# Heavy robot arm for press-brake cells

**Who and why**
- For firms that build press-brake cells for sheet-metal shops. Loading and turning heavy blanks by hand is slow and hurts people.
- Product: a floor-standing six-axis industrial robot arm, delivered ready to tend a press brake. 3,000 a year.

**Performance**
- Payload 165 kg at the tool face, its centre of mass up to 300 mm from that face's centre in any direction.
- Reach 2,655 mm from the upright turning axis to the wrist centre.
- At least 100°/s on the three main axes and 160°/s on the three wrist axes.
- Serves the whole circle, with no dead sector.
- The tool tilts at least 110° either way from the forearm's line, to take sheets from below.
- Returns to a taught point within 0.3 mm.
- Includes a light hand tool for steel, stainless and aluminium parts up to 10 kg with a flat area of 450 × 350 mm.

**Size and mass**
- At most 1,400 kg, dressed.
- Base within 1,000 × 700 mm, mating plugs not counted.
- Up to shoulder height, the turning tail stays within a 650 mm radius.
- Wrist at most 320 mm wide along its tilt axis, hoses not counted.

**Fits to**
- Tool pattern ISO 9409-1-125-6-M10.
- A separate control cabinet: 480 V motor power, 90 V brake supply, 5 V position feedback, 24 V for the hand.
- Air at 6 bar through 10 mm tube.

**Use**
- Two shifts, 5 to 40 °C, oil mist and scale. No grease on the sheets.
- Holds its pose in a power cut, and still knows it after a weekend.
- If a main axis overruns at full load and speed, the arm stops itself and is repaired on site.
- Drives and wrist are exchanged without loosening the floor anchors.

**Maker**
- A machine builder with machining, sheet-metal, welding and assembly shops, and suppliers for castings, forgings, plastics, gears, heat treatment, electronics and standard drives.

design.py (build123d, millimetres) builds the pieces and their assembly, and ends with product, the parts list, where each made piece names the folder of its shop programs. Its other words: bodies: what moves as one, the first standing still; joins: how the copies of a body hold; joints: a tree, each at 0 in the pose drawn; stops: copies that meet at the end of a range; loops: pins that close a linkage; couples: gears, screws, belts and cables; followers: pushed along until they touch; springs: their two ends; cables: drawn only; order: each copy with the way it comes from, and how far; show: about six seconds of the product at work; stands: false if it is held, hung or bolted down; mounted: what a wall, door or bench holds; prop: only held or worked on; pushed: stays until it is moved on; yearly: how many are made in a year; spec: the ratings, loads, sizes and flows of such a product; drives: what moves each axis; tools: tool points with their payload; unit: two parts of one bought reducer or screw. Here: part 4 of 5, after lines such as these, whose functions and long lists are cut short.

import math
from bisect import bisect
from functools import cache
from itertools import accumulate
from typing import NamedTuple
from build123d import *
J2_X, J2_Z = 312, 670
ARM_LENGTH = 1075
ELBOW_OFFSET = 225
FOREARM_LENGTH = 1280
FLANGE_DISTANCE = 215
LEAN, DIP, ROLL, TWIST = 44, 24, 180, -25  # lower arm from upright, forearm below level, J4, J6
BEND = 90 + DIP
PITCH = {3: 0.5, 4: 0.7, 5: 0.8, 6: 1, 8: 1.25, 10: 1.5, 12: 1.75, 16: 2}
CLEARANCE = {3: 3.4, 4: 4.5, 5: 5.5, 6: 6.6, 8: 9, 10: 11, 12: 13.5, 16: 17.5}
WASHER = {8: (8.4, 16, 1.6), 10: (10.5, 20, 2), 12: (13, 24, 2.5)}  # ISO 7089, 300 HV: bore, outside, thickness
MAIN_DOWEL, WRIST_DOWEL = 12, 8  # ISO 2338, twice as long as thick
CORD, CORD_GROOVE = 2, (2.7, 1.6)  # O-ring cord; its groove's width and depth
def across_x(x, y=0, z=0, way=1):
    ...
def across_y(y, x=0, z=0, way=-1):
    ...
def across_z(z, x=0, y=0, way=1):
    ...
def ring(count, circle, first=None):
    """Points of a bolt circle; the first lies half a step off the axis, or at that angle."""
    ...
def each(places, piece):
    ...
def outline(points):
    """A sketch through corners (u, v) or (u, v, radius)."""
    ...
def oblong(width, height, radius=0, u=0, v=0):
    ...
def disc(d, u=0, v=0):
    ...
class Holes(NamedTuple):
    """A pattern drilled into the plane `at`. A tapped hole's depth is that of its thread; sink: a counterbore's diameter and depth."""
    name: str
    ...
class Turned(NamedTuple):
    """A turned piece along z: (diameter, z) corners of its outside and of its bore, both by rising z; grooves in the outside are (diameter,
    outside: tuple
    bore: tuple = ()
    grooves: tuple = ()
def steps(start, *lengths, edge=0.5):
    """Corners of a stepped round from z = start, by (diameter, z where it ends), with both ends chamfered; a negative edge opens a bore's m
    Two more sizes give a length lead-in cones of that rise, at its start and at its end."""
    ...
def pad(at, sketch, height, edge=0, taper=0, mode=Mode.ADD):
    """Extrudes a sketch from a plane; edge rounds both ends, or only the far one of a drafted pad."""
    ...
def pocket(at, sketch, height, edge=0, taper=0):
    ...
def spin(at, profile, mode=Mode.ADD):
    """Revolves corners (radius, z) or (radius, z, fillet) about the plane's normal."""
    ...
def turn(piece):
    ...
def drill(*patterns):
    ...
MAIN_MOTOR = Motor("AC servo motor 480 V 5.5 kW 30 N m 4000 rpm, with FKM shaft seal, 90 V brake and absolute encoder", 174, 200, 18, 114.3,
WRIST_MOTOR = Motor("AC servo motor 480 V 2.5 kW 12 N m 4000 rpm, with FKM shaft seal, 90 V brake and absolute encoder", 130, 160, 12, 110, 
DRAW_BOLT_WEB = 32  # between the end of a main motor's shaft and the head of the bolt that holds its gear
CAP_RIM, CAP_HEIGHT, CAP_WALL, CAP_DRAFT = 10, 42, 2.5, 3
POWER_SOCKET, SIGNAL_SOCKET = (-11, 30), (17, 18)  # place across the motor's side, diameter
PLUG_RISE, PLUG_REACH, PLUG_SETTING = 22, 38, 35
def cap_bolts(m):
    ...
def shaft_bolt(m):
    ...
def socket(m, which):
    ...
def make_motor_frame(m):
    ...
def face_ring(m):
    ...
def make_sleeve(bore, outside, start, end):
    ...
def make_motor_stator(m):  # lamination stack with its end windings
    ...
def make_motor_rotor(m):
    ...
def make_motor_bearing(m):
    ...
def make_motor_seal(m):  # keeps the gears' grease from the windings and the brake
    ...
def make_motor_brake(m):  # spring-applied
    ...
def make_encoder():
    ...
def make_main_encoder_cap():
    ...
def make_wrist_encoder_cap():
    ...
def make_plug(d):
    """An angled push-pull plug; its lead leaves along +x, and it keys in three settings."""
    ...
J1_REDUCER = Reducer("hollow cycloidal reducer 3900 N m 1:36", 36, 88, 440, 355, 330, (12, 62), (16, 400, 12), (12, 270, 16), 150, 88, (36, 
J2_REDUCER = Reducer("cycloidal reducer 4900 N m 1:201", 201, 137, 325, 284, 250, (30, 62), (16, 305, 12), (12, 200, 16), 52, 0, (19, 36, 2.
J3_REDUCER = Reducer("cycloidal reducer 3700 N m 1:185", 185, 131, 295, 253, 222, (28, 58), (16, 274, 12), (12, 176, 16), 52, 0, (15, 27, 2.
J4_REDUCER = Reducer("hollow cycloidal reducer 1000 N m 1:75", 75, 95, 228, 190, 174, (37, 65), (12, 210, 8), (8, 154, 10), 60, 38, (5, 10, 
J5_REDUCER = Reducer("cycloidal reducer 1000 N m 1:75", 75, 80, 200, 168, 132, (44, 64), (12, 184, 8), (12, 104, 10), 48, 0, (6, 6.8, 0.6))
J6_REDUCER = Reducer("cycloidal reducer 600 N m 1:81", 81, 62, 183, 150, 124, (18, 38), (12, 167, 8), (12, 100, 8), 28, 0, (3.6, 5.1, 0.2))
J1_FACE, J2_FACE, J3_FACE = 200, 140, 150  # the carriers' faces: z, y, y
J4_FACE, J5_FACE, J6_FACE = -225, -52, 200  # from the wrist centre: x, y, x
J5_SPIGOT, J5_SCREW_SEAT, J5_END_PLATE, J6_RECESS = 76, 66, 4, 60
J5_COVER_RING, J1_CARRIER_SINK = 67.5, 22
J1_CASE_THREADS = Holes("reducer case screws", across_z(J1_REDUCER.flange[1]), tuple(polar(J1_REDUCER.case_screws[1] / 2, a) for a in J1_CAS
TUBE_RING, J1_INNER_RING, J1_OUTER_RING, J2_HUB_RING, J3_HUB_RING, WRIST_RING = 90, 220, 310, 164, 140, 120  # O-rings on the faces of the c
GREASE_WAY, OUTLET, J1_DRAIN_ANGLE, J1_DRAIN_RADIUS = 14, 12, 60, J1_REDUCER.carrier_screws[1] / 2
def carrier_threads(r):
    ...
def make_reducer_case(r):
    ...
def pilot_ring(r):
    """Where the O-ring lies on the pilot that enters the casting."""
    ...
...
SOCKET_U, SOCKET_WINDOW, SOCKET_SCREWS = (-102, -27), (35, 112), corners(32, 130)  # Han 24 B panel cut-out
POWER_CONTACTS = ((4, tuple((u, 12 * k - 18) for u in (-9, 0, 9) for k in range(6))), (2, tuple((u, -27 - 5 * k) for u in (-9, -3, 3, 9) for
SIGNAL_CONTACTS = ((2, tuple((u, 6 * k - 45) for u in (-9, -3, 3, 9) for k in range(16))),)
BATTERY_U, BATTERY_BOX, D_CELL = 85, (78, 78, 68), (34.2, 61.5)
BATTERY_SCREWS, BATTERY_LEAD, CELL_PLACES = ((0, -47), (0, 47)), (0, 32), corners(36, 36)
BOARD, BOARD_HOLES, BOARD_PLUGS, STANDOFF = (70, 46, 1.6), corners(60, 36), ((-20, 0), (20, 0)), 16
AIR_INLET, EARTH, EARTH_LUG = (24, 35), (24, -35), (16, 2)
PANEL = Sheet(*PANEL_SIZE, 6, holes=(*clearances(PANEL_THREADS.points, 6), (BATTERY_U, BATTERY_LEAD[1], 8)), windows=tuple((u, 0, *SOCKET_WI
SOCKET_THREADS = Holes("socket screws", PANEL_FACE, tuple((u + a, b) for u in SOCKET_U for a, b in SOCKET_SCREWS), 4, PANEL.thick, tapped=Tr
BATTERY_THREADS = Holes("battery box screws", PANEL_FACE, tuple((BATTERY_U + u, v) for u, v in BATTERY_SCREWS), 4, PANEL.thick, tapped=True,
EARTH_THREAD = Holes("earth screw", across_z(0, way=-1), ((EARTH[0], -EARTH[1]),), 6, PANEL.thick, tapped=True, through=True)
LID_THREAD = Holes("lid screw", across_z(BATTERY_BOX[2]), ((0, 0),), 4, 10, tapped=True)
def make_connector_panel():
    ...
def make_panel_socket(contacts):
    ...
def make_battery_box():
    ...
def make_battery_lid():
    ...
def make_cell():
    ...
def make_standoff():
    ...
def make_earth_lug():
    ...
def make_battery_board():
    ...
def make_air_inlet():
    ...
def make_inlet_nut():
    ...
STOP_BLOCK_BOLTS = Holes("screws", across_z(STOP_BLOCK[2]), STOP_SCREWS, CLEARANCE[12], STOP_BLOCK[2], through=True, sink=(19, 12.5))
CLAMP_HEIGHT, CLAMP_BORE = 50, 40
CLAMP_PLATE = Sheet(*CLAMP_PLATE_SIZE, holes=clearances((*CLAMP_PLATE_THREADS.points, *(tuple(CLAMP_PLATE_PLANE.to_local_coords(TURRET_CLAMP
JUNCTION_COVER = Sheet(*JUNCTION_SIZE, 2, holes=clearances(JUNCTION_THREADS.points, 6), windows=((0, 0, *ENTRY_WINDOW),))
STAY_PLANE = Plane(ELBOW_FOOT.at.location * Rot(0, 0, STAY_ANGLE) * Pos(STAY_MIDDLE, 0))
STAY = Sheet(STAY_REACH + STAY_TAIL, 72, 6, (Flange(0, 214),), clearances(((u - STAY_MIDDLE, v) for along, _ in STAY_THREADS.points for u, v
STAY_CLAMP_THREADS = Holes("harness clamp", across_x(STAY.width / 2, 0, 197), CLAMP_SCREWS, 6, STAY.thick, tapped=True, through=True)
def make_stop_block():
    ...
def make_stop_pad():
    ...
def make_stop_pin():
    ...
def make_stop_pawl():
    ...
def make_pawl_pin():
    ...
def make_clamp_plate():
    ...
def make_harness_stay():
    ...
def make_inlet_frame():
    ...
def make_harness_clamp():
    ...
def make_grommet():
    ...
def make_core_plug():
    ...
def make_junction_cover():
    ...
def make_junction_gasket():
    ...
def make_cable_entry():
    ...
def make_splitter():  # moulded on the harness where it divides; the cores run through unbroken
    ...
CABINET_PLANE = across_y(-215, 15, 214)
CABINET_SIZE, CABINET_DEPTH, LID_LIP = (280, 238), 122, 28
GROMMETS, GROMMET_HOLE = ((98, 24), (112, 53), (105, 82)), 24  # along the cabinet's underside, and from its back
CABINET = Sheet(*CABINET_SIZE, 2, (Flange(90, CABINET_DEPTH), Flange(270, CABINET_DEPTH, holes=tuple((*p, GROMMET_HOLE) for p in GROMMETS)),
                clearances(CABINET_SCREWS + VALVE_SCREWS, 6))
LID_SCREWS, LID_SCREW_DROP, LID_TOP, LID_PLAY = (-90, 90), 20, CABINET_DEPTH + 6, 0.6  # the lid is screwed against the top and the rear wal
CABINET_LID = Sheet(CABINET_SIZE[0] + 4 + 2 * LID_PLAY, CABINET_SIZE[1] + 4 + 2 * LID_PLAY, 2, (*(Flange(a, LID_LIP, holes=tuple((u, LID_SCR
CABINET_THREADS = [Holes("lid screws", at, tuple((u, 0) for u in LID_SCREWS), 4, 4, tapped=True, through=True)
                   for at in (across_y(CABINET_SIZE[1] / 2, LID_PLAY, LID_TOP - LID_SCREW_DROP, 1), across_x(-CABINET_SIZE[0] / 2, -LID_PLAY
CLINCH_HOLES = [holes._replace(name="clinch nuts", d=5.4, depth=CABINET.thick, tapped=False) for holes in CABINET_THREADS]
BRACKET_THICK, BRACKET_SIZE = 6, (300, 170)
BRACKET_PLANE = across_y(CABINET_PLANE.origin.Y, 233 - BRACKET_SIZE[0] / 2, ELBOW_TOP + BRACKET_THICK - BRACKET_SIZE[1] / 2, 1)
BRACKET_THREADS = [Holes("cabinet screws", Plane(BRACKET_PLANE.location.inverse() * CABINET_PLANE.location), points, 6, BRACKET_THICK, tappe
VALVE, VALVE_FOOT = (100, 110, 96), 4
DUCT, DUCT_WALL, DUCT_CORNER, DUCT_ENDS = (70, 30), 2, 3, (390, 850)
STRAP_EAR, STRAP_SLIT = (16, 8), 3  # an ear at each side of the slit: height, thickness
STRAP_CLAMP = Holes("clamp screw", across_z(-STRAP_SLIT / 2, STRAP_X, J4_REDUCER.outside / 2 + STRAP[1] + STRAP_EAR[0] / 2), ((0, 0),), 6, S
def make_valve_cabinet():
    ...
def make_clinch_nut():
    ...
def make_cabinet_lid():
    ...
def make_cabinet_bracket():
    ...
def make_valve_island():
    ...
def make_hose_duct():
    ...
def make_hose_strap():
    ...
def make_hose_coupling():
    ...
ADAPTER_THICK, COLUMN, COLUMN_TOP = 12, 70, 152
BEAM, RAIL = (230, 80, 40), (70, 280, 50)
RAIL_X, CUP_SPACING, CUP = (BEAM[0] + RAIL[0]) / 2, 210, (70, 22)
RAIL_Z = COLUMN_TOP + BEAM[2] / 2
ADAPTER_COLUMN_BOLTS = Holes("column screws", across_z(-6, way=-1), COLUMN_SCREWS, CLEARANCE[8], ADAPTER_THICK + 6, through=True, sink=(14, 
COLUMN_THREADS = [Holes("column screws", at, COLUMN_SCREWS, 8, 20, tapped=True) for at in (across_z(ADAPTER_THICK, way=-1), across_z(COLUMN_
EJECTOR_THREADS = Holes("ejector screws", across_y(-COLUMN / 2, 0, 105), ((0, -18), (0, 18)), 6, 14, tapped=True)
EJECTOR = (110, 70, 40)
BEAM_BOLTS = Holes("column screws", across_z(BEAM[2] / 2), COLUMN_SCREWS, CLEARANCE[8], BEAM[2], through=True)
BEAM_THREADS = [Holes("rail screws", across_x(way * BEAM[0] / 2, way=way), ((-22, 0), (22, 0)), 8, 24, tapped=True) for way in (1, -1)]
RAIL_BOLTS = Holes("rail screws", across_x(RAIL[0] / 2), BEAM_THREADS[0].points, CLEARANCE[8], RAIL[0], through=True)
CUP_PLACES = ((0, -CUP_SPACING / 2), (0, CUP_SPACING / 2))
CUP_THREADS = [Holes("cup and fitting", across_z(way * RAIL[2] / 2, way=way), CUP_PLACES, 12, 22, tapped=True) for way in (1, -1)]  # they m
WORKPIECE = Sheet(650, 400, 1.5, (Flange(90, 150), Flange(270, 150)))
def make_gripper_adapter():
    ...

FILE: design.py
def make_gripper_column():
    with BuildPart() as column:
        pad(across_z(ADAPTER_THICK), oblong(COLUMN, COLUMN), COLUMN_TOP - ADAPTER_THICK)
        drill(*COLUMN_THREADS, EJECTOR_THREADS)
    return column.part


def make_gripper_beam():
    with BuildPart() as beam:
        Box(*BEAM)
        drill(BEAM_BOLTS, *BEAM_THREADS)
    return beam.part


def make_gripper_rail():
    with BuildPart() as rail:
        Box(*RAIL)
        drill(RAIL_BOLTS, CUP_THREADS[0])
        drill(CUP_THREADS[1])
    return rail.part


def make_suction_cup():
    r, high = CUP[0] / 2, CUP[1]
    with BuildPart() as cup:
        spin(Plane.XY, [(3, -12), (6, -12), (6, 0), (14, 0), (14, 5), (r - 7, 9, 1.5), (r - 15, 14, 1), (r, high - 1), (r, high), (r - 4, high), (12, 14), (3, 14)])
    return cup.part


def make_hose_fitting():
    with BuildPart() as fitting:
        turn(Turned(steps(-9, (12, 0), (14, 18))))
        pad(Plane.XY, outline(ring(6, 19)), 7)
        pocket(across_z(-9), disc(8), 27)
    return fitting.part


def make_ejector():
    with BuildPart() as ejector:
        pad(Plane.XY, oblong(*EJECTOR[:2], 6), EJECTOR[2], 2)
        drill(Holes("screws", across_z(EJECTOR[2]), EJECTOR_THREADS.points, CLEARANCE[6], EJECTOR[2], through=True, sink=(11, 32)))
    return ejector.part


def make_workpiece():
    return make_folded(WORKPIECE)


# ---------------------------------------------------------------- where the links and units stand
def on(link, plane, angle=0):
    return link * plane.location * Rot(0, 0, angle)


def spot(place, x=0, y=0, z=0):
    return [round(v, 3) for v in (place * Pos(x, y, z)).position]


def way(place, x=0, y=0, z=1):
    return [round(v, 6) for v in ((place * Pos(x, y, z)).position - place.position).normalized()]


FLOOR, FLIP, IN_GROOVE = Location(), Rot(180, 0, 0), Pos(0, 0, -CORD_GROOVE[1] / 2)
SHOULDER = Pos(J2_X, 0, J2_Z) * Rot(0, LEAN, 0)
ARM = on(SHOULDER, Plane.ZX)
ELBOW = SHOULDER * Pos(0, 0, ARM_LENGTH) * Rot(0, DIP - LEAN, 0)
FOREARM = ELBOW * Pos(0, 0, ELBOW_OFFSET)
WRIST = FOREARM * Pos(FOREARM_LENGTH, 0, 0) * Rot(ROLL, 0, 0)
HAND = WRIST * Rot(0, BEND, 0)
TOOL = on(HAND, across_x(FLANGE_DISTANCE), 90 + TWIST)
ROD_PIN_PLACE = ARM * Pos(0, -CRANK, BALANCER_Y)
SWING = math.degrees(math.asin(CRANK * math.sin(math.radians(LEAN)) / pin_distance(LEAN)))
BALANCER = Pos(PIVOT_X, BALANCER_Y, J2_Z) * Rot(0, 90 - SWING, 0)
PISTON_PLACE = BALANCER * Pos(0, 0, PISTON_Z)
PANEL_PLACE, JUNCTION_PLACE, CABINET_PLACE = PANEL_PLANE.location, on(ELBOW, JUNCTION.offset(GASKET_FITTED)), on(ELBOW, CABINET_PLANE)
BATTERY_PLACE, EARTH_PLACE = PANEL_PLACE * Pos(BATTERY_U, 0, PANEL.thick), PANEL_PLACE * Pos(*EARTH) * FLIP
BOARD_PLACE = BATTERY_PLACE * Pos(0, 0, -STANDOFF) * FLIP
GROMMET_PLACES = [on(CABINET_PLACE, across_y(CABINET.thick - CABINET_SIZE[1] / 2, *p)) for p in GROMMETS]
CLINCH_PLACES = [on(CABINET_PLACE, holes.at) * Pos(*p, -CABINET.thick) * FLIP for holes in CLINCH_HOLES for p in holes.points]
COUPLING_PLACES = [on(FOREARM, across_x(x, 0, FOREARM_TOP + DUCT[1] / 2, sense)) for x, sense in zip(DUCT_ENDS, (-1, 1))]
STAY_PLACE, BASE_EARTH_PLACE = on(ELBOW, STAY_PLANE), EARTH_SEAT.at.location
CLAMP_PLACES = [TURRET_CLAMPS[0].location, *(on(ARM, at) for at in ARM_CLAMPS), *(threads.at.location for threads in BASE_CLAMP_THREADS), TURRET_CLAMPS[1].offset(CLAMP_PLATE.thick).location,
                on(STAY_PLACE, STAY_CLAMP_THREADS.at)]
STOP_BLOCK_PLACE, J3_CRUSH_PLACES = on(ARM, J3_STOP_SLOT.at), [on(ARM, threads.at) for threads in J3_CRUSH_THREADS]
EYE_PLACE = PISTON_PLACE * Pos(0, 0, ROD_LENGTH)
EYE_BUSH_PLACES = [on(EYE_PLACE, across_y(side * EYE_WIDTH / 2, 0, EYE_REACH, side)) for side in (-1, 1)]
GEAR_COVER_PLACE, ROUND_COVER_PLACE = on(HAND, GEAR_RIM_FACE.at.offset(GASKET_FITTED)), on(HAND, across_y(J5_CASE_Y - 1))
RAIL_PLACES = [TOOL * Rot(0, 0, angle) * Pos(RAIL_X, 0, RAIL_Z) for angle in (0, 180)]
CUP_SEATS, FITTING_SEATS = ([on(rail, holes.at) * Pos(*p) for rail in RAIL_PLACES for p in CUP_PLACES] for holes in CUP_THREADS)

MOTORS = [on(FLOOR, J1_MOTOR_SEAT.at) * FLIP * Rot(0, 0, -90), on(FLOOR, J2_MOTOR_SEAT.at) * FLIP * Rot(0, 0, 180), on(ELBOW, J3_MOTOR_SEAT.at) * FLIP * Rot(0, 0, 180),
          *(on(ELBOW, seat.at) * FLIP * Rot(0, 0, angle) for seat, angle in zip(WRIST_MOTOR_SEATS, (180, -90, -90)))]
MOTOR_SIZES, MOTOR_LINKS = [MAIN_MOTOR] * 3 + [WRIST_MOTOR] * 3, ["turret"] * 2 + ["elbow"] * 4
ROTORS = MOTORS[:3] + [place * Rot(0, 0, 180 / PINION_COUNT) for place in MOTORS[3:]]
PLUG_ANGLES = [0, -PLUG_SETTING, PLUG_SETTING, 0, 0, 0]
POWER_PLUGS, SIGNAL_PLUGS = ([on(place, socket(m, which), angle) for place, m, angle in zip(MOTORS, MOTOR_SIZES, PLUG_ANGLES)] for which in (POWER_SOCKET, SIGNAL_SOCKET))
MOTOR_BACKS = [on(place, cap_bolts(m).at) for place, m in zip(MOTORS, MOTOR_SIZES)]

REDUCERS = [J1_REDUCER, J2_REDUCER, J3_REDUCER, J4_REDUCER, J5_REDUCER, J6_REDUCER]
CASES = [Pos(0, 0, J1_FACE), on(FLOOR, across_y(J2_FACE, J2_X, J2_Z)), on(ELBOW, across_y(J3_FACE)), on(FOREARM, across_x(FOREARM_LENGTH + J4_FACE, way=-1)),
         on(HAND, across_y(J5_FACE)), on(HAND, across_x(J6_FACE, way=-1))]
FLANGE_PLACE = TOOL * Pos(0, 0, -FLANGE_THICK)
CARRIERS = [CASES[0], on(ARM, across_z(J2_FACE, way=-1)), on(ARM, across_z(J3_FACE, ARM_LENGTH, way=-1)), on(WRIST, across_x(J4_FACE, way=-1)), on(WRIST, across_y(J5_FACE)), FLANGE_PLACE * FLIP]

# each wrist shaft is turned so that its teeth stand in the gaps of the gear before it, and its gear's holes over the cartridge's screws
CROSS_ANGLE = -3 * 180 / MIDDLE_MITRE.teeth
LAY_ANGLE = (180 / LAY_TEETH.teeth - (CROSS_ANGLE - BEND) * CROSS_TEETH.teeth / LAY_TEETH.teeth) % (360 / LAY_TEETH.teeth)
J4_LINE = on(FOREARM, across_x(FOREARM_LENGTH))
TUBES = [on(FOREARM, across_x(tube.wheel)) for tube in (J4_TUBE, J5_TUBE, J6_TUBE)]
CROSS, LAY = on(WRIST, across_y(0, way=1), CROSS_ANGLE), on(HAND, across_y(0, LAY_X, way=1), LAY_ANGLE)
J5_MITRE, J6_MITRE = on(WRIST, across_y(0), 180 / LARGE_MITRE.teeth), on(HAND, across_x(LAY_X), 180 / SMALL_MITRE.teeth - LAY_ANGLE)
KEY_PLACES = [*(on(place, wheel_key(tube).floor) for place, tube in zip(TUBES, (J4_TUBE, J5_TUBE, J6_TUBE))), *(on(J4_LINE, seat.floor) for seat in (J5_KEY, J6_KEY)),
              *(on(shaft, seat.floor) for shaft in (CROSS, LAY) for seat in SIDE_KEYS), on(J5_MITRE * FLIP, J5_KEY.floor), on(J6_MITRE, SIDE_KEYS[0].floor)]
LARGE_MITRES, MIDDLE_MITRES, SMALL_MITRES = [J4_LINE * FLIP, J5_MITRE], [J4_LINE * FLIP, CROSS], [LAY, J6_MITRE]


class Insert(NamedTuple):
    """A dowel, grease nipple or plug, and the copy that it sits in."""
    piece: str
    host: str
    place: Location


def inserts(host, place, dowels=(), nipples=(), plugs=(), proud=0):
    kinds = [*((f"Dowel {h.d}x{2 * h.d}", h, -h.d) for h in dowels), *(("Grease nipple", h, 0) for h in nipples), *(("Outlet plug" if h.d == OUTLET else "Drain plug", h, proud) for h in plugs)]
    return [Insert(piece, host, on(place, holes.at) * Pos(*p, z)) for piece, holes, z in kinds for p in holes.points]


# each gear room has an inlet and an outlet: while it is greased through the one, the other's plug or nipple is out
INSERTS = [
    *inserts("Base-1", FLOOR, [BASE_DOWEL], plugs=[J1_OUTLET]),
    *inserts("Turret-1", FLOOR, [J1_CASE_DOWEL, J2_CASE_DOWEL], [J1_GREASE, J1_SIDE_GREASE, J2_GREASE], [J1_VENT, DECK_PLUG, LEG_PLUG, PEDESTAL_PLUGS]),
    *inserts("Lower arm-1", ARM, ARM_DOWELS, plugs=[RIB_PLUGS, *HUB_OUTLETS]),
    *inserts("Elbow housing-1", ELBOW, [J3_CASE_DOWEL, ELBOW_DOWEL], [J3_GREASE, GEARBOX_GREASE], [CHEEK_PLUG]),
    *inserts("Forearm-1", FOREARM, [J4_CASE_DOWEL], [J4_INLET], [J4_OUTLET]),
    *inserts("Wrist body-1", WRIST, [J4_CARRIER_DOWEL, J5_CARRIER_DOWEL], plugs=[J5_OUTLET]),
    *inserts("Tilt housing-1", HAND, [J5_CASE_DOWEL, J6_CASE_DOWEL], [J6_INLET], [J6_OUTLET, GEAR_FLOOR_HOLES]),
    *inserts("Round cover-1", ROUND_COVER_PLACE, nipples=[J5_INLET]),
    *inserts("Gear cover-1", GEAR_COVER_PLACE, nipples=[GEAR_INLET], plugs=[GEAR_OUTLET], proud=2),
    *inserts("Tool flange-1", FLANGE_PLACE, [J6_CARRIER_DOWEL]),
    *inserts("Rod guide-1", BALANCER, nipples=[GUIDE_GREASE]),
    *inserts("Rod pin-1", on(ARM, CLEVIS_SEAT.at), nipples=[PIN_GREASE]),
    *(insert for k, seat in enumerate(EAR_SEATS, 1) for insert in inserts(f"Pivot pin-{k}", seat.at.location, nipples=[PIN_GREASE], plugs=[PIN_PLUG])),
]


class Bearing(NamedTuple):
    size: str
    place: Location
    shaft: str
    housing: str


BEARING_SEATS = {
    "centre gear": Bearing("6820", Pos(0, 0, J1_BEARING_Z), "Centre gear-1", "Turret-1"),
    "J1 pinion": Bearing("6010", MOTORS[0] * Pos(0, 0, J1_PINION_BEARING[0]), "J1 pinion-1", "Turret-1"),
    "J4 tube": Bearing("6012", TUBES[0] * Pos(0, 0, J4_TUBE.shoulder), "J4 tube-1", "Forearm-1"),
    "J5 tube": Bearing("6808", TUBES[0] * Pos(0, 0, J4_TUBE.start) * FLIP, "J5 tube-1", "J4 wheel-1"),
    "J6 tube": Bearing("6804", TUBES[1] * Pos(0, 0, J5_TUBE.start) * FLIP, "J6 tube-1", "J5 wheel-1"),
    "J5 rear": Bearing("6907", J4_LINE * Pos(0, 0, J5_SHAFT_SHOULDER), "J5 pinion shaft-1", "Pinion holder-1"),
    "J5 front": Bearing("6907", J4_LINE * FLIP * Pos(0, 0, LARGE_MITRE.mounting), "J5 pinion shaft-1", "Pinion holder-1"),
    "J6 rear": Bearing("6802", J4_LINE * Pos(0, 0, J5_SHAFT_END), "J6 pinion shaft-1", "J5 pinion shaft-1"),
    "J6 front": Bearing("NKIA5901", J4_LINE * Pos(0, 0, J5_SHAFT_NOSE) * FLIP, "J6 pinion shaft-1", "J5 pinion shaft-1"),
    "support": Bearing("6816", CROSS * Pos(0, 0, SIDE_GEAR_Y) * FLIP, "Cross cartridge-1", "Tilt housing-1"),
    "cross inner": Bearing("3201", CROSS * Pos(0, 0, MIDDLE_MITRE.mounting), "Side shaft-1", "Cross cartridge-1"),
    "cross outer": Bearing("6201", CROSS * Pos(0, 0, SIDE_GEAR_Y) * FLIP, "Side shaft-1", "Cross cartridge-1"),
    "lay inner": Bearing("3201", LAY * Pos(0, 0, SMALL_MITRE.mounting), "Side shaft-2", "Lay cartridge-1"),
    "lay outer": Bearing("6201", LAY * Pos(0, 0, SIDE_GEAR_Y) * FLIP, "Side shaft-2", "Lay cartridge-1"),
}


class Fastening(NamedTuple):
    """Cap screws, grade 12.9 with thread-locking sealant, in a pattern of tapped holes of the piece at `place`; grip is what they clamp. On aluminium their heads stand on hardened washers."""
    body: str
    place: Location
    threads: Holes
    grip: float
    length: int
    washers: bool = False

    @property
    def size(self):
        return self.threads.d, self.length


def reducer_grip(r):
    return r.flange[1] - r.flange[0]


FASTENINGS = {
    "J1 carrier": Fastening("base", FLOOR, BASE_THREADS, J1_REDUCER.length - J1_CARRIER_SINK, 90),
    "J2 carrier": Fastening("lower arm", CARRIERS[1], carrier_threads(J2_REDUCER), HUB_WEB, 60),
    "J3 carrier": Fastening("lower arm", CARRIERS[2], carrier_threads(J3_REDUCER), HUB_WEB, 60),
    "J4 carrier": Fastening("wrist", CARRIERS[3], carrier_threads(J4_REDUCER), WRIST_BOLTS.depth, 40, washers=True),
    "J5 carrier": Fastening("wrist", WRIST, J5_CARRIER_THREADS, J5_SCREW_SEAT, 90),
    "J6 carrier": Fastening("flange", CARRIERS[5], carrier_threads(J6_REDUCER), FLANGE_THICK - FLANGE_BOLTS.sink[1], 20),
    "J1 case": Fastening("turret", CASES[0], J1_CASE_THREADS, J1_CASE_BOLTS.depth - J1_CASE_BOLTS.sink[1], 120),
    "J2 case": Fastening("turret", FLOOR, J2_CASE_THREADS, reducer_grip(J2_REDUCER), 55),
    "J3 case": Fastening("elbow", ELBOW, J3_CASE_THREADS, reducer_grip(J3_REDUCER), 55),
    "J4 case": Fastening("elbow", FOREARM, J4_CASE_THREADS, reducer_grip(J4_REDUCER), 45),
    "J5 case": Fastening("hand", HAND, J5_CASE_THREADS, reducer_grip(J5_REDUCER) + ROUND_COVER_BOLTS.depth - ROUND_COVER_BOLTS.sink[1], 50, washers=True),
    "J6 case": Fastening("hand", HAND, J6_CASE_THREADS, reducer_grip(J6_REDUCER), 35),
    "J1 motor": Fastening("turret", FLOOR, J1_MOTOR_THREADS, MAIN_MOTOR.flange, 40),
    "J2 motor": Fastening("turret", FLOOR, J2_MOTOR_THREADS, MAIN_MOTOR.flange, 40),
    "J3 motor": Fastening("elbow", ELBOW, J3_MOTOR_THREADS, MAIN_MOTOR.flange, 40),
    **{f"J{k} motor": Fastening("elbow", ELBOW, threads, WRIST_MOTOR.flange, 25) for k, threads in enumerate(WRIST_MOTOR_THREADS, 4)},
    **{f"J{k + 1} cap": Fastening(MOTOR_LINKS[k], MOTORS[k], cap_bolts(MOTOR_SIZES[k]), CAP_WALL, 10) for k in range(6)},
    **{f"J{k + 1} pinion": Fastening(f"J{k + 1} rotor", ROTORS[k], shaft_bolt(MAIN_MOTOR), DRAW_BOLT_WEB, 50) for k in (0, 1, 2)},
    **{f"J{k + 1} pinion": Fastening(f"J{k + 1} rotor", ROTORS[k], shaft_bolt(WRIST_MOTOR), WRIST_PINION_WEB - WRIST_MOTOR.reach, 25) for k in (3, 4, 5)},
    "cable tube": Fastening("base", CARRIERS[0], TUBE_THREADS, TUBE_BOLTS.depth, 20),
    "centre gear": Fastening("J1 input", CARRIERS[0], CENTRE_GEAR_THREADS, CENTRE_TEETH.end, 35),

    "forearm": Fastening("elbow", ELBOW, FOREARM_THREADS, FOREARM_FLANGE, 45, washers=True),
    "retainer": Fastening("elbow", FOREARM, RETAINER_THREADS, RETAINER[2], 12),
    "pinion holder": Fastening("wrist", WRIST, HOLDER_THREADS, HOLDER_BOLTS.depth - HOLDER_BOLTS.sink[1], 20),
    "cross": Fastening("wrist", WRIST, CROSS_THREADS, CROSS_BOLTS.depth, 45),
    "lay": Fastening("hand", HAND, LAY_THREADS, LAY_BOLTS.depth, 14),
    "gear cover": Fastening("hand", HAND, GEAR_COVER_THREADS, GEAR_COVER + GASKET_FITTED, 14),
    "balancer cap": Fastening("barrel", BALANCER, CAP_THREADS, CAP_BOLTS.depth - CAP_BOLTS.sink[1], 50),
    "rod guide": Fastening("barrel", BALANCER, GUIDE_THREADS, GUIDE_BOLTS.depth, 30),
    "rod end": Fastening("rod", EYE_PLACE, EYE_CLAMP, EYE_WIDTH / 2 + 1, 30),
    "rear cover": Fastening("barrel", BALANCER, REAR_THREADS, REAR_COVER[1], 16),
    **{f"pivot pin {k}": Fastening("turret", FLOOR, threads, PIN_HEAD - PIVOT_PIN_BOLTS.sink[1], 16) for k, threads in enumerate(EAR_THREADS, 1)},
    "rod pin": Fastening("lower arm", ARM, CLEVIS_THREADS, PIN_HEAD - ROD_PIN_BOLTS.sink[1], 16),
    "stop block": Fastening("lower arm", ARM, J3_STOP_THREADS, STOP_BLOCK[2] - STOP_BLOCK_BOLTS.sink[1], 40),
    **{f"J1 crush box {k}": Fastening("base", FLOOR, threads, J1_CRUSH.wall, 18) for k, threads in enumerate(J1_CRUSH_THREADS, 1)},
    **{f"J3 crush box {k}": Fastening("lower arm", ARM, threads, J3_CRUSH.wall, 12) for k, threads in enumerate(J3_CRUSH_THREADS, 1)},
    "clamp 1": Fastening("turret", FLOOR, TURRET_CLAMP_THREADS[0], CLAMP_HEIGHT, 60),
    "clamp 6": Fastening("turret", FLOOR, TURRET_CLAMP_THREADS[1], CLAMP_HEIGHT + CLAMP_PLATE.thick, 60),
    "clamp plate": Fastening("turret", FLOOR, CLAMP_PLATE_THREADS, CLAMP_PLATE.thick, 10),
    "clamp 7": Fastening("elbow", STAY_PLACE, STAY_CLAMP_THREADS, CLAMP_HEIGHT, 60),
    **{f"clamp {k}": Fastening("lower arm", ARM, threads, CLAMP_HEIGHT, 60) for k, threads in enumerate(ARM_CLAMP_THREADS, 2)},
    **{f"clamp {k}": Fastening("base", FLOOR, threads, CLAMP_HEIGHT, 60) for k, threads in enumerate(BASE_CLAMP_THREADS, 4)},
    "panel": Fastening("base", FLOOR, PANEL_THREADS, PANEL.thick, 16),
    "sockets": Fastening("base", PANEL_PLACE, SOCKET_THREADS, 4, 8),
    "battery box": Fastening("base", PANEL_PLACE, BATTERY_THREADS, 4, 10),
    "battery lid": Fastening("base", BATTERY_PLACE, LID_THREAD, 3, 10),
    "earth": Fastening("base", PANEL_PLACE, EARTH_THREAD, EARTH_LUG[1], 8),
    "base earth": Fastening("base", FLOOR, BASE_EARTH, EARTH_LUG[1], 12),
    "board": Fastening("base", BOARD_PLACE, Holes("standoffs", Plane.XY, BOARD_HOLES, 3, STANDOFF), BOARD[2], 8),
    "junction cover": Fastening("elbow", ELBOW, JUNCTION_THREADS, JUNCTION_COVER.thick + GASKET_FITTED, 12),
    "inlet frame": Fastening("elbow", ELBOW, INLET_THREADS, INLET_FRAME[2], 30),
    "stay": Fastening("elbow", ELBOW, STAY_THREADS, STAY.thick, 20),
    "splitter": Fastening("elbow", ELBOW, SPLITTER_THREADS, 5, 16),
    "bracket": Fastening("elbow", ELBOW, ELBOW_PAD, BRACKET_THICK, 18),
    "cabinet": Fastening("elbow", on(ELBOW, BRACKET_PLANE), BRACKET_THREADS[0], CABINET.thick, 8),
    "valve island": Fastening("elbow", on(ELBOW, BRACKET_PLANE), BRACKET_THREADS[1], CABINET.thick + VALVE_FOOT, 12),
    **{f"cabinet lid {k}": Fastening("elbow", CABINET_PLACE, threads, CABINET_LID.thick, 8) for k, threads in enumerate(CABINET_THREADS, 1)},
    "strap": Fastening("elbow", FOREARM, STRAP_CLAMP, STRAP_SLIT + STRAP_EAR[1], 20),
    "duct": Fastening("elbow", FOREARM, FOREARM_PADS, DUCT_WALL, 14),
    "adapter": Fastening("flange", FLANGE_PLACE, TOOL_THREADS, ADAPTER_THICK, 25),
    "column": Fastening("flange", TOOL, COLUMN_THREADS[0], ADAPTER_COLUMN_BOLTS.depth - ADAPTER_COLUMN_BOLTS.sink[1], 25),
    "beam": Fastening("flange", TOOL, COLUMN_THREADS[1], BEAM[2], 55),
    **{f"rail {k}": Fastening("flange", TOOL * Pos(0, 0, RAIL_Z), threads, RAIL[0], 90) for k, threads in enumerate(BEAM_THREADS, 1)},
    "ejector": Fastening("flange", TOOL, EJECTOR_THREADS, 8, 20),
}


def screw_places(d, length):
    return [on(f.place, f.threads.at) * Pos(u, v, f.grip + (WASHER[d][2] if f.washers else 0)) for f in FASTENINGS.values() if f.size == (d, length) for u, v in f.threads.points]


def washer_places(d):
    return [on(f.place, f.threads.at) * Pos(u, v, f.grip) for f in FASTENINGS.values() if f.washers and f.threads.d == d for u, v in f.threads.points]


def insert_places(piece):
    return [insert.place for insert in INSERTS if insert.piece == piece]


def bearing_places(size):
    return [b.place for b in BEARING_SEATS.values() if b.size == size]


if __name__ == "__main__":
    assembly = Compound(children=[
        FLOOR * make_base(),  # Base-1
        FLOOR * make_turret(),  # Turret-1
        ARM * make_lower_arm(),  # Lower arm-1
        ELBOW * make_elbow_housing(),  # Elbow housing-1
        FOREARM * make_forearm(),  # Forearm-1
        WRIST * make_wrist_body(),  # Wrist body-1
        HAND * make_tilt_housing(),  # Tilt housing-1
        ROUND_COVER_PLACE * make_round_cover(),  # Round cover-1
        GEAR_COVER_PLACE * make_gear_cover(),  # Gear cover-1
        on(HAND, GEAR_RIM_FACE.at.offset((GASKET_FITTED - GASKET) / 2)) * make_cover_gasket(),  # Cover gasket-1
        FLANGE_PLACE * make_tool_flange(),  # Tool flange-1
        *each(MOTORS[:3], make_motor_frame(MAIN_MOTOR)),  # Main motor frame
        *each(MOTORS[:3], make_motor_stator(MAIN_MOTOR)),  # Main motor stator
        *each(ROTORS[:3], make_motor_rotor(MAIN_MOTOR)),  # Main motor rotor
        *each(MOTORS[:3], make_motor_brake(MAIN_MOTOR)),  # Main motor brake
        *each(MOTORS[:3], make_motor_seal(MAIN_MOTOR)),  # Main motor seal
        *each([p for motor, back in zip(MOTORS[:3], MOTOR_BACKS[:3]) for p in (motor, back)], make_motor_bearing(MAIN_MOTOR)),  # Main motor bearing
        *each(MOTOR_BACKS[:3], make_encoder()),  # Main motor encoder
        *each(MOTOR_BACKS[:3], make_main_encoder_cap()),  # Main encoder cap
        *each([p * IN_GROOVE for p in MOTORS[:3]], make_o_ring(face_ring(MAIN_MOTOR))),  # Main motor O-ring
        *each(MOTORS[3:], make_motor_frame(WRIST_MOTOR)),  # Wrist motor frame
        *each(MOTORS[3:], make_motor_stator(WRIST_MOTOR)),  # Wrist motor stator
        *each(ROTORS[3:], make_motor_rotor(WRIST_MOTOR)),  # Wrist motor rotor
        *each(MOTORS[3:], make_motor_brake(WRIST_MOTOR)),  # Wrist motor brake
        *each(MOTORS[3:], make_motor_seal(WRIST_MOTOR)),  # Wrist motor seal
        *each([p for motor, back in zip(MOTORS[3:], MOTOR_BACKS[3:]) for p in (motor, back)], make_motor_bearing(WRIST_MOTOR)),  # Wrist motor bearing
        *each(MOTOR_BACKS[3:], make_encoder()),  # Wrist motor encoder
        *each(MOTOR_BACKS[3:], make_wrist_encoder_cap()),  # Wrist encoder cap
        *each([p * IN_GROOVE for p in MOTORS[3:]], make_o_ring(face_ring(WRIST_MOTOR))),  # Wrist motor O-ring
        *each(POWER_PLUGS, make_plug(POWER_SOCKET[1])),  # Power plug
        *each(SIGNAL_PLUGS, make_plug(SIGNAL_SOCKET[1])),  # Encoder plug
        CASES[0] * make_reducer_case(J1_REDUCER),  # J1 reducer case-1
        CARRIERS[0] * make_reducer_carrier(J1_REDUCER),  # J1 reducer carrier-1
        CASES[0] * Pos(0, 0, pilot_ring(J1_REDUCER)) * make_o_ring(J1_REDUCER.ring),  # J1 reducer O-ring-1
        CASES[1] * make_reducer_case(J2_REDUCER),  # J2 reducer case-1
        CARRIERS[1] * make_reducer_carrier(J2_REDUCER),  # J2 reducer carrier-1
        CASES[1] * Pos(0, 0, pilot_ring(J2_REDUCER)) * make_o_ring(J2_REDUCER.ring),  # J2 reducer O-ring-1
        CASES[2] * make_reducer_case(J3_REDUCER),  # J3 reducer case-1
        CARRIERS[2] * make_reducer_carrier(J3_REDUCER),  # J3 reducer carrier-1
        CASES[2] * Pos(0, 0, pilot_ring(J3_REDUCER)) * make_o_ring(J3_REDUCER.ring),  # J3 reducer O-ring-1
        CASES[3] * make_reducer_case(J4_REDUCER),  # J4 reducer case-1
        CARRIERS[3] * make_reducer_carrier(J4_REDUCER),  # J4 reducer carrier-1
        CASES[3] * Pos(0, 0, pilot_ring(J4_REDUCER)) * make_o_ring(J4_REDUCER.ring),  # J4 reducer O-ring-1
        CASES[4] * make_reducer_case(J5_REDUCER),  # J5 reducer case-1
        CARRIERS[4] * make_reducer_carrier(J5_REDUCER),  # J5 reducer carrier-1
        *each([CASES[4] * Pos(0, 0, z) for z in (pilot_ring(J5_REDUCER), J5_COVER_RING)], make_o_ring(J5_REDUCER.ring)),  # J5 reducer O-ring
        CASES[5] * make_reducer_case(J6_REDUCER),  # J6 reducer case-1
        CARRIERS[5] * make_reducer_carrier(J6_REDUCER),  # J6 reducer carrier-1
        CASES[5] * Pos(0, 0, pilot_ring(J6_REDUCER)) * make_o_ring(J6_REDUCER.ring),  # J6 reducer O-ring-1
        CARRIERS[0] * FLIP * IN_GROOVE * make_o_ring(TUBE_RING),  # Cable tube O-ring-1
        CARRIERS[0] * FLIP * IN_GROOVE * make_o_ring(J1_INNER_RING),  # Inner base O-ring-1
        CARRIERS[0] * FLIP * IN_GROOVE * make_o_ring(J1_OUTER_RING),  # Outer base O-ring-1
        CARRIERS[1] * FLIP * IN_GROOVE * make_o_ring(J2_HUB_RING),  # J2 hub O-ring-1
        CARRIERS[2] * FLIP * IN_GROOVE * make_o_ring(J3_HUB_RING),  # J3 hub O-ring-1
        *each([place * FLIP * IN_GROOVE for place in CARRIERS[3:5]], make_o_ring(WRIST_RING)),  # Carrier O-ring
        on(ELBOW, FOREARM_SEAT.at) * IN_GROOVE * make_o_ring(FOREARM_RING),  # Forearm O-ring-1
        CASES[0] * make_j1_input_gear(),  # J1 input gear-1
        CASES[1] * Rot(0, 0, 180) * make_main_input_gear(J2_REDUCER, J2_FACE - J2_MOTOR_Y),  # J2 input gear-1
        CASES[2] * Rot(0, 0, 180) * make_main_input_gear(J3_REDUCER, J3_FACE - J3_MOTOR_Y),  # J3 input gear-1
        CASES[3] * make_j4_input_gear(),  # J4 input gear-1
        J5_MITRE * Pos(0, 0, LARGE_MITRE.mounting) * make_stub_input_gear(J5_REDUCER, LARGE_MITRE.bore, 0, -LARGE_MITRE.mounting - J5_SHAFT_NOSE),  # J5 input gear-1
        J6_MITRE * Pos(0, 0, J6_FACE - LAY_X) * FLIP * make_stub_input_gear(J6_REDUCER, SMALL_MITRE.bore, J6_FACE - LAY_X - SMALL_MITRE.mounting, J6_FACE - LAY_X - SMALL_SHAFT_NOSE),  # J6 input gear-1
        CASES[0] * make_cable_tube(),  # Cable tube-1
        Pos(0, 0, CENTRE_GEAR_Z) * make_centre_gear(),  # Centre gear-1
        ROTORS[0] * make_j1_pinion(),  # J1 pinion-1
        ROTORS[3] * make_j4_pinion(),  # J4 pinion-1
        ROTORS[4] * make_j5_pinion(),  # J5 pinion-1
        ROTORS[5] * make_j6_pinion(),  # J6 pinion-1
        TUBES[0] * make_j4_wheel(),  # J4 wheel-1
        TUBES[1] * make_j5_wheel(),  # J5 wheel-1
        TUBES[2] * make_j6_wheel(),  # J6 wheel-1
        TUBES[0] * make_j4_tube(),  # J4 tube-1
        TUBES[1] * make_j5_tube(),  # J5 tube-1
        TUBES[2] * make_j6_tube(),  # J6 tube-1
        TUBES[1] * Pos(0, 0, J5_TUBE.end) * make_j5_guide_ring(),  # J5 guide ring-1
        TUBES[2] * Pos(0, 0, J6_TUBE.end) * make_j6_guide_ring(),  # J6 guide ring-1
        J4_LINE * make_j5_pinion_shaft(),  # J5 pinion shaft-1
        J4_LINE * make_j6_pinion_shaft(),  # J6 pinion shaft-1
        J4_LINE * make_pinion_holder(),  # Pinion holder-1
        *each(LARGE_MITRES, make_large_mitre_gear()),  # Large mitre gear
        *each(MIDDLE_MITRES, make_middle_mitre_gear()),  # Middle mitre gear
        *each(SMALL_MITRES, make_small_mitre_gear()),  # Small mitre gear
        CROSS * Rot(0, 0, -CROSS_ANGLE) * make_cross_cartridge(),  # Cross cartridge-1
        LAY * Rot(0, 0, -LAY_ANGLE) * make_lay_cartridge(),  # Lay cartridge-1
        on(WRIST, TRUNNION_SEAT.at) * IN_GROOVE * make_o_ring(CROSS_RING),  # Cartridge O-ring-1
        *each([CROSS, LAY], make_side_shaft()),  # Side shaft
        CROSS * Pos(0, 0, SIDE_GEAR_Y) * make_cross_gear(),  # Cross gear-1
        LAY * Pos(0, 0, SIDE_GEAR_Y) * make_lay_gear(),  # Lay gear-1
        *each(KEY_PLACES, make_key()),  # Key
        *each([place * Pos(0, 0, SMALL_MITRE.mounting) for place in MIDDLE_MITRES + SMALL_MITRES], make_sleeve(12.1, 18, -SHIM, 0)),  # Shim
        *each([place * Pos(0, 0, LARGE_MITRE.mounting) for place in LARGE_MITRES], make_sleeve(35.1, 45, -SHIM, 0)),  # Large shim
        BEARING_SEATS["J1 pinion"].place * make_circlip(50),  # Circlip 50-1
        TUBES[0] * Pos(0, 0, J4_TUBE.circlip) * make_circlip(60),  # Circlip 60-1
        BEARING_SEATS["J6 rear"].place * make_circlip(15),  # Circlip 15-1
        on(FOREARM, RETAINER_THREADS.at) * make_bearing_retainer(),  # Bearing retainer-1
        *each(bearing_places("6820"), make_inner_ring("6820")),  # Bearing 6820 inner ring
        *each(bearing_places("6820"), make_outer_ring("6820")),  # Bearing 6820 outer ring
        *each(bearing_places("6012"), make_inner_ring("6012")),  # Bearing 6012 inner ring
        *each(bearing_places("6012"), make_outer_ring("6012")),  # Bearing 6012 outer ring
        *each(bearing_places("6010"), make_inner_ring("6010")),  # Bearing 6010 inner ring
        *each(bearing_places("6010"), make_outer_ring("6010")),  # Bearing 6010 outer ring
        *each(bearing_places("6816"), make_inner_ring("6816")),  # Bearing 6816 inner ring
        *each(bearing_places("6816"), make_outer_ring("6816")),  # Bearing 6816 outer ring
        *each(bearing_places("6808"), make_inner_ring("6808")),  # Bearing 6808 inner ring
        *each(bearing_places("6808"), make_outer_ring("6808")),  # Bearing 6808 outer ring
        *each(bearing_places("6907"), make_inner_ring("6907")),  # Bearing 6907 inner ring
        *each(bearing_places("6907"), make_outer_ring("6907")),  # Bearing 6907 outer ring
        *each(bearing_places("6804"), make_inner_ring("6804")),  # Bearing 6804 inner ring
        *each(bearing_places("6804"), make_outer_ring("6804")),  # Bearing 6804 outer ring
        *each(bearing_places("6201"), make_inner_ring("6201")),  # Bearing 6201 inner ring
        *each(bearing_places("6201"), make_outer_ring("6201")),  # Bearing 6201 outer ring
        *each(bearing_places("6802"), make_inner_ring("6802")),  # Bearing 6802 inner ring
        *each(bearing_places("6802"), make_outer_ring("6802")),  # Bearing 6802 outer ring
        *each(bearing_places("3201"), make_inner_ring("3201")),  # Bearing 3201 inner ring
        *each(bearing_places("3201"), make_outer_ring("3201")),  # Bearing 3201 outer ring
        *each(bearing_places("NKIA5901"), make_inner_ring("NKIA5901")),  # Bearing NKIA5901 inner ring
        *each(bearing_places("NKIA5901"), make_outer_ring("NKIA5901")),  # Bearing NKIA5901 outer ring
        on(FLOOR, J1_BEARING_SEAT.at.offset(-J1_BEARING_SEAT.bores[1][1])) * make_lip_seal(*J1_SEAL),  # J1 lip seal-1
        *each([on(FOREARM, seat.at.offset(-dict(seat.bores)[FOREARM_SEAL[1]])) for seat in (FOREARM_BEARING_SEAT, J4_SEAL_SEAT)], make_lip_seal(*FOREARM_SEAL)),  # Forearm lip seal
        on(HAND, SUPPORT_SEAT.at.offset(-SUPPORT_SEAT.bores[1][1])) * make_lip_seal(*J5_SEAL),  # J5 lip seal-1
        BALANCER * make_balancer_barrel(),  # Balancer barrel-1
        BALANCER * make_balancer_cap(),  # Balancer cap-1
        BALANCER * make_rod_guide(),  # Rod guide-1
        BALANCER * Pos(0, 0, GUIDE_FRONT - WIPER[2]) * make_sleeve(*WIPER[:2], 0, WIPER[2]),  # Rod wiper-1
        on(BALANCER, REAR_THREADS.at) * make_rear_cover(),  # Rear cover-1
        *each([on(BALANCER, seat.at) for seat in TRUNNION_SEATS], make_pivot_bush()),  # Pivot bush
        *each([seat.at.location for seat in EAR_SEATS], make_pivot_pin()),  # Pivot pin
        PISTON_PLACE * make_balancer_rod(),  # Balancer rod-1
        PISTON_PLACE * make_piston(),  # Piston-1
        PISTON_PLACE * Pos(0, 0, -PISTON_THICK - NUT_HEIGHT) * make_rod_nut(),  # Rod nut-1

        EYE_PLACE * make_rod_end(),  # Rod end-1
        *each(EYE_BUSH_PLACES, make_eye_bush()),  # Eye bush
        PISTON_PLACE * make_outer_spring(),  # Outer spring-1
        PISTON_PLACE * Pos(0, 0, SEAT_STEP) * make_middle_spring(),  # Middle spring-1
        PISTON_PLACE * Pos(0, 0, 2 * SEAT_STEP) * make_inner_spring(),  # Inner spring-1
        on(ARM, CLEVIS_SEAT.at) * make_rod_pin(),  # Rod pin-1
        CORE_HOLE.location * make_core_plug(),  # Core plug-1
        *each([holes.at.location for holes in STOP_PAD_THREADS], make_stop_pad()),  # Stop pad
        STOP_BLOCK_PLACE * make_stop_block(),  # Stop block-1
        *each(J3_CRUSH_PLACES, make_j3_crush_box()),  # J3 crush box
        *each([at.location for at in J1_STOP_PLANES.values()], make_j1_crush_box()),  # J1 crush box
        STOP_PIN_SEAT.at.location * make_stop_pin(),  # Stop pin-1
        PAWL_SEAT.at.location * make_stop_pawl(),  # Stop pawl-1
        PAWL_SEAT.at.location * make_pawl_pin(),  # Pawl pin-1
        *each(insert_places("Grease nipple"), make_grease_nipple()),  # Grease nipple
        *each(insert_places("Drain plug"), make_screw_plug(8)),  # Drain plug
        *each(insert_places("Outlet plug"), make_screw_plug(OUTLET)),  # Outlet plug
        *each(insert_places("Dowel 12x24"), make_dowel(MAIN_DOWEL)),  # Dowel 12x24
        *each(insert_places("Dowel 8x16"), make_dowel(WRIST_DOWEL)),  # Dowel 8x16
        STAY_PLACE * make_harness_stay(),  # Harness stay-1
        CLAMP_PLATE_PLANE.location * make_clamp_plate(),  # Clamp plate-1
        on(ELBOW, HARNESS_INLET) * make_inlet_frame(),  # Inlet frame-1
        *each(CLAMP_PLACES, make_harness_clamp()),  # Harness clamp
        PANEL_PLACE * make_connector_panel(),  # Connector panel-1
        PANEL_PLACE * Pos(SOCKET_U[0], 0, PANEL.thick) * make_panel_socket(POWER_CONTACTS),  # Power socket-1
        PANEL_PLACE * Pos(SOCKET_U[1], 0, PANEL.thick) * make_panel_socket(SIGNAL_CONTACTS),  # Signal socket-1
        PANEL_PLACE * Pos(*AIR_INLET, PANEL.thick) * make_air_inlet(),  # Air inlet-1
        PANEL_PLACE * Pos(*AIR_INLET) * FLIP * make_inlet_nut(),  # Inlet nut-1
        *each([EARTH_PLACE, BASE_EARTH_PLACE], make_earth_lug()),  # Earth lug
        BATTERY_PLACE * make_battery_box(),  # Battery box-1
        on(BATTERY_PLACE, LID_THREAD.at) * make_battery_lid(),  # Battery lid-1
        *each([BATTERY_PLACE * Pos(*p, BATTERY_BOX[2] - D_CELL[1]) for p in CELL_PLACES], make_cell()),  # Cell
        *each([BATTERY_PLACE * Pos(*p) * FLIP for p in BOARD_HOLES], make_standoff()),  # Standoff
        BOARD_PLACE * make_battery_board(),  # Battery board-1
        JUNCTION_PLACE * make_junction_cover(),  # Junction cover-1
        on(ELBOW, JUNCTION.offset((GASKET_FITTED - GASKET) / 2)) * make_junction_gasket(),  # Junction gasket-1
        JUNCTION_PLACE * make_cable_entry(),  # Cable entry-1
        on(ELBOW, SPLITTER_THREADS.at) * make_splitter(),  # Splitter-1
        on(ELBOW, BRACKET_PLANE) * make_cabinet_bracket(),  # Cabinet bracket-1
        CABINET_PLACE * make_valve_cabinet(),  # Valve cabinet-1
        *each(CLINCH_PLACES, make_clinch_nut()),  # Clinch nut
        CABINET_PLACE * Pos(LID_PLAY, -LID_PLAY, LID_TOP) * FLIP * make_cabinet_lid(),  # Cabinet lid-1
        CABINET_PLACE * Pos(0, 0, CABINET.thick) * make_valve_island(),  # Valve island-1
        *each(GROMMET_PLACES, make_grommet()),  # Grommet
        on(FOREARM, FOREARM_PADS.at) * make_hose_duct(),  # Hose duct-1
        *each(COUPLING_PLACES, make_hose_coupling()),  # Hose coupling
        FOREARM * make_hose_strap(),  # Hose strap-1
        TOOL * make_gripper_adapter(),  # Gripper adapter-1
        TOOL * Pos(*TOOL_DOWEL.points[0], -TOOL_DOWEL.depth) * make_dowel(TOOL_DOWEL.d),  # Dowel-1
        TOOL * make_gripper_column(),  # Gripper column-1
        TOOL * Pos(0, 0, RAIL_Z) * make_gripper_beam(),  # Gripper beam-1
        *each(RAIL_PLACES, make_gripper_rail()),  # Gripper rail
        *each(CUP_SEATS, make_suction_cup()),  # Suction cup
        *each(FITTING_SEATS, make_hose_fitting()),  # Hose fitting
        on(TOOL, EJECTOR_THREADS.at) * make_ejector(),  # Ejector-1
        TOOL * Pos(0, 0, RAIL_Z + RAIL[2] / 2 + CUP[1]) * make_workpiece(),  # Workpiece-1
        *each(screw_places(3, 8), make_cap_screw(3, 8)),  # Screw M3x8
        *each(screw_places(4, 8), make_cap_screw(4, 8)),  # Screw M4x8
        *each(screw_places(4, 10), make_cap_screw(4, 10)),  # Screw M4x10
        *each(screw_places(4, 14), make_cap_screw(4, 14)),  # Screw M4x14
        *each(screw_places(5, 12), make_cap_screw(5, 12)),  # Screw M5x12
        *each(screw_places(5, 30), make_cap_screw(5, 30)),  # Screw M5x30
        *each(screw_places(5, 45), make_cap_screw(5, 45)),  # Screw M5x45
        *each(screw_places(6, 8), make_cap_screw(6, 8)),  # Screw M6x8
        *each(screw_places(6, 10), make_cap_screw(6, 10)),  # Screw M6x10
        *each(screw_places(6, 12), make_cap_screw(6, 12)),  # Screw M6x12
        *each(screw_places(6, 16), make_cap_screw(6, 16)),  # Screw M6x16
        *each(screw_places(6, 20), make_cap_screw(6, 20)),  # Screw M6x20
        *each(screw_places(6, 30), make_cap_screw(6, 30)),  # Screw M6x30
        *each(screw_places(6, 60), make_cap_screw(6, 60)),  # Screw M6x60
        *each(screw_places(8, 20), make_cap_screw(8, 20)),  # Screw M8x20
        *each(screw_places(8, 25), make_cap_screw(8, 25)),  # Screw M8x25
        *each(screw_places(8, 30), make_cap_screw(8, 30)),  # Screw M8x30
        *each(screw_places(8, 35), make_cap_screw(8, 35)),  # Screw M8x35
        *each(screw_places(8, 45), make_cap_screw(8, 45)),  # Screw M8x45
        *each(screw_places(8, 50), make_cap_screw(8, 50)),  # Screw M8x50
        *each(screw_places(8, 55), make_cap_screw(8, 55)),  # Screw M8x55
        *each(screw_places(8, 90), make_cap_screw(8, 90)),  # Screw M8x90
        *each(screw_places(10, 14), make_cap_screw(10, 14)),  # Screw M10x14
        *each(screw_places(10, 18), make_cap_screw(10, 18)),  # Screw M10x18
        *each(screw_places(10, 25), make_cap_screw(10, 25)),  # Screw M10x25
        *each(screw_places(10, 40), make_cap_screw(10, 40)),  # Screw M10x40
        *each(screw_places(10, 50), make_cap_screw(10, 50)),  # Screw M10x50
        *each(screw_places(10, 90), make_cap_screw(10, 90)),  # Screw M10x90
        *each(screw_places(12, 40), make_cap_screw(12, 40)),  # Screw M12x40
        *each(screw_places(12, 45), make_cap_screw(12, 45)),  # Screw M12x45
        *each(screw_places(12, 55), make_cap_screw(12, 55)),  # Screw M12x55
        *each(screw_places(12, 120), make_cap_screw(12, 120)),  # Screw M12x120
        *each(screw_places(16, 60), make_cap_screw(16, 60)),  # Screw M16x60
        *each(screw_places(16, 90), make_cap_screw(16, 90)),  # Screw M16x90
        *each(washer_places(8), make_washer(8)),  # Washer M8
        *each(washer_places(10), make_washer(10)),  # Washer M10
        *each(washer_places(12), make_washer(12)),  # Washer M12
    ])


# ---------------------------------------------------------------- names of copies, and the steps of assembly
def copies(piece, *numbers):
    return [f"{piece}-{k}" for k in numbers]


def ones(*pieces):
    return [f"{piece}-1" for piece in pieces]


def screws(label):
    size, labels = FASTENINGS[label].size, list(FASTENINGS)
    before = sum(len(FASTENINGS[k].threads.points) for k in labels[:labels.index(label)] if FASTENINGS[k].size == size)
    return copies("Screw M{}x{}".format(*size), *range(before + 1, before + len(FASTENINGS[label].threads.points) + 1))


def washers(label):
    f = FASTENINGS[label]
    return copies(f"Washer M{f.threads.d}", *range(1, len(f.threads.points) * f.washers + 1))


def rings(label):
    size = BEARING_SEATS[label].size
    number = [k for k, b in BEARING_SEATS.items() if b.size == size].index(label) + 1
    return [f"Bearing {size} inner ring-{number}", f"Bearing {size} outer ring-{number}"]


def of_motor(axis, part):
    return f"{'Main' if axis < 4 else 'Wrist'} {part}-{(axis - 1) % 3 + 1}"


def motor_fixed(axis):
    bearing, number = of_motor(axis, "motor bearing").rsplit("-", 1)
    return [*(of_motor(axis, f"motor {part}") for part in ("frame", "stator", "brake", "seal", "encoder")), *copies(bearing, 2 * int(number) - 1, 2 * int(number))]


def motor_dress(axis):
    return [of_motor(axis, "encoder cap"), of_motor(axis, "motor O-ring"), f"Power plug-{axis}", f"Encoder plug-{axis}"]


def put(names, place=None, travel=0, toward=(0, 0, 1)):
    """A step that brings copies in along the z of a place: from above it, or with a negative travel from below."""
    step = {"put": [names] if isinstance(names, str) else names}
    return {**step, "from": way(place, *(v * travel for v in toward)), "travel": abs(travel)} if travel else step


def fasten(label):
    f = FASTENINGS[label]
    return put(screws(label), on(f.place, f.threads.at), f.length + 5)


def in_turn(step):
    """Screws and washers that stand round a neck come in along their own axes, one by one."""
    return [step | {"put": [name]} for name in step["put"]]


def lay_washers(label):
    return fasten(label) | {"put": washers(label)}


def inserted(host):
    """Names and places of the dowels, nipples and plugs in that copy."""
    return [(f"{insert.piece}-{sum(other.piece == insert.piece for other in INSERTS[:k + 1])}", insert.place) for k, insert in enumerate(INSERTS) if insert.host == host]


def fit_out(host):
    return [put(name, place, 15) for name, place in inserted(host)]


def crush_box_steps(axis, place):
    return [put(copies(f"J{axis} crush box", 1, 2), place, 50), *(fasten(f"J{axis} crush box {k}") | {"travel": 60} for k in (1, 2))]


def press_in(label, travel=40):
    return put(rings(label), BEARING_SEATS[label].place, -travel)


def lay_key(number):
    return put(f"Key-{number}", KEY_PLACES[number - 1], 30)


def slip_key(number, mitre):
    """Where there is no room over its slot, a key comes along the shaft from the mitre's apex."""
    return lay_key(number) | {"travel": 4, "path": [[4 * v for v in way(KEY_PLACES[number - 1])], [-30 * v for v in way(mitre)]]}


def group(name, *steps_of_it):
    return {"group": name, "steps": list(steps_of_it)}


def reducer_group(axis, *more):
    unit = ones(f"J{axis} reducer case", f"J{axis} reducer carrier", *([] if axis in (2, 3) else [f"J{axis} input gear"]))
    return group(f"J{axis} reducer", put(unit), put(f"J{axis} reducer O-ring-1", CASES[axis - 1], -60 if axis == 5 else 100), *more)


def motor_steps(axis):
    place = MOTORS[axis - 1]
    gear = {1: "@J1 pinion", 2: "J2 input gear-1", 3: "J3 input gear-1"}.get(axis, f"J{axis} pinion-1")
    bearing = [group("J1 pinion", put("J1 pinion-1"), press_in("J1 pinion", 140), put("Circlip 50-1", place, -125))] if axis == 1 else []
    pinion = [*bearing, put(gear, place, 70), fasten(f"J{axis} pinion") | {"travel": 180}]
    return [group(f"J{axis} motor", put([*motor_fixed(axis), of_motor(axis, "motor rotor")]), put(of_motor(axis, "encoder cap"), place, -50), fasten(f"J{axis} cap"),
                  put(of_motor(axis, "motor O-ring"), place, 70), *pinion),
            put(f"@J{axis} motor", place, -260 if axis < 4 else -100), fasten(f"J{axis} motor"),
            put([f"Power plug-{axis}", f"Encoder plug-{axis}"], POWER_PLUGS[axis - 1], 20)]


def side_shaft_steps(name, number, place, mitre, *more):
    return [group(name, put(f"{name.title()} cartridge-1"), *more, press_in(f"{name} inner"), put(f"Side shaft-{number}", place, 100), press_in(f"{name} outer"), put(f"Shim-{number + 1}", place, -30),
                  lay_key(4 + 2 * number), put(mitre, place, -30), lay_key(5 + 2 * number), put(f"{name.title()} gear-1", place, 30)), put(f"@{name}", place, 110), fasten(name) | {"travel": 70}]


def threads_of(*patterns):
    return [{"male": False, "d": h.d, "pitch": PITCH[h.d], "from": spot(h.at.location, u, v), "to": spot(h.at.location, u, v, -h.depth)} for h in patterns for u, v in h.points]


def thread(male, d, pitch, start, end):
    return {"male": male, "d": d, "pitch": pitch, "from": [0, 0, start], "to": [0, 0, end]}


def made(material, finish, *names):
    return {name: {"folder": name.lower().replace(" ", "_"), "material": material, "finish": finish} for name in names}


def bought(name, finish, grams, material="steel", **more):
    return {"bought": name, "finish": finish, "material": material, "grams": round(grams, 1), **more}


def motor_pieces(kind, m):
    return {f"{kind} motor frame": bought(m.name, "black paint", m.kg * 230, "aluminium", threads=threads_of(cap_bolts(m))),
            f"{kind} motor stator": bought(m.name, "copper", m.kg * 450),
            f"{kind} motor rotor": bought(m.name, "steel", m.kg * 190, threads=threads_of(shaft_bolt(m))),
            f"{kind} motor brake": bought(m.name, "blackened steel", m.kg * 90),
            f"{kind} motor bearing": bought(m.name, "steel", m.kg * 12),
            f"{kind} motor seal": bought(m.name, "black rubber", m.seal[0] / 3, "rubber FKM"),
            f"{kind} motor encoder": bought(m.name, "black plastic", 250, "aluminium"),
            f"{kind} motor O-ring": {"bought": f"ORING {face_ring(m)}x{CORD}", "material": "rubber NBR"}}


def reducer_pieces(axis, r):
    tapped = {J1_REDUCER: [TUBE_THREADS], J5_REDUCER: []}.get(r, [carrier_threads(r)])
    return {f"J{axis} reducer case": bought(r.name, YELLOW if r is J4_REDUCER else "blackened steel", r.kg[0] * 1000, threads=threads_of(J1_CASE_THREADS) if r is J1_REDUCER else []),
            f"J{axis} reducer carrier": bought(r.name, "steel", r.kg[1] * 1000, threads=threads_of(*tapped)),
            f"J{axis} input gear": bought(r.name, "steel", r.kg[2] * 1000, threads=threads_of(CENTRE_GEAR_THREADS) if r is J1_REDUCER else []),
            f"J{axis} reducer O-ring": {"bought": f"ORING {r.ring:g}x{CORD}", "material": "rubber NBR"}}


def hinge(name, carrier, moves, place, limits=None):
    return {"name": name, "type": "hinge", "on": carrier, "moves": moves, "at": spot(place), "axis": way(place), **({"range": limits} if limits else {})}


def geared(follows, drive, ratio, follower, driver):
    return {"follows": follows, "drive": drive, "ratio": ratio, "between": [follower, driver]}


YELLOW = "#f2cb12 paint"
WHEEL_RATIO = WHEEL_TEETH.teeth / PINION_COUNT
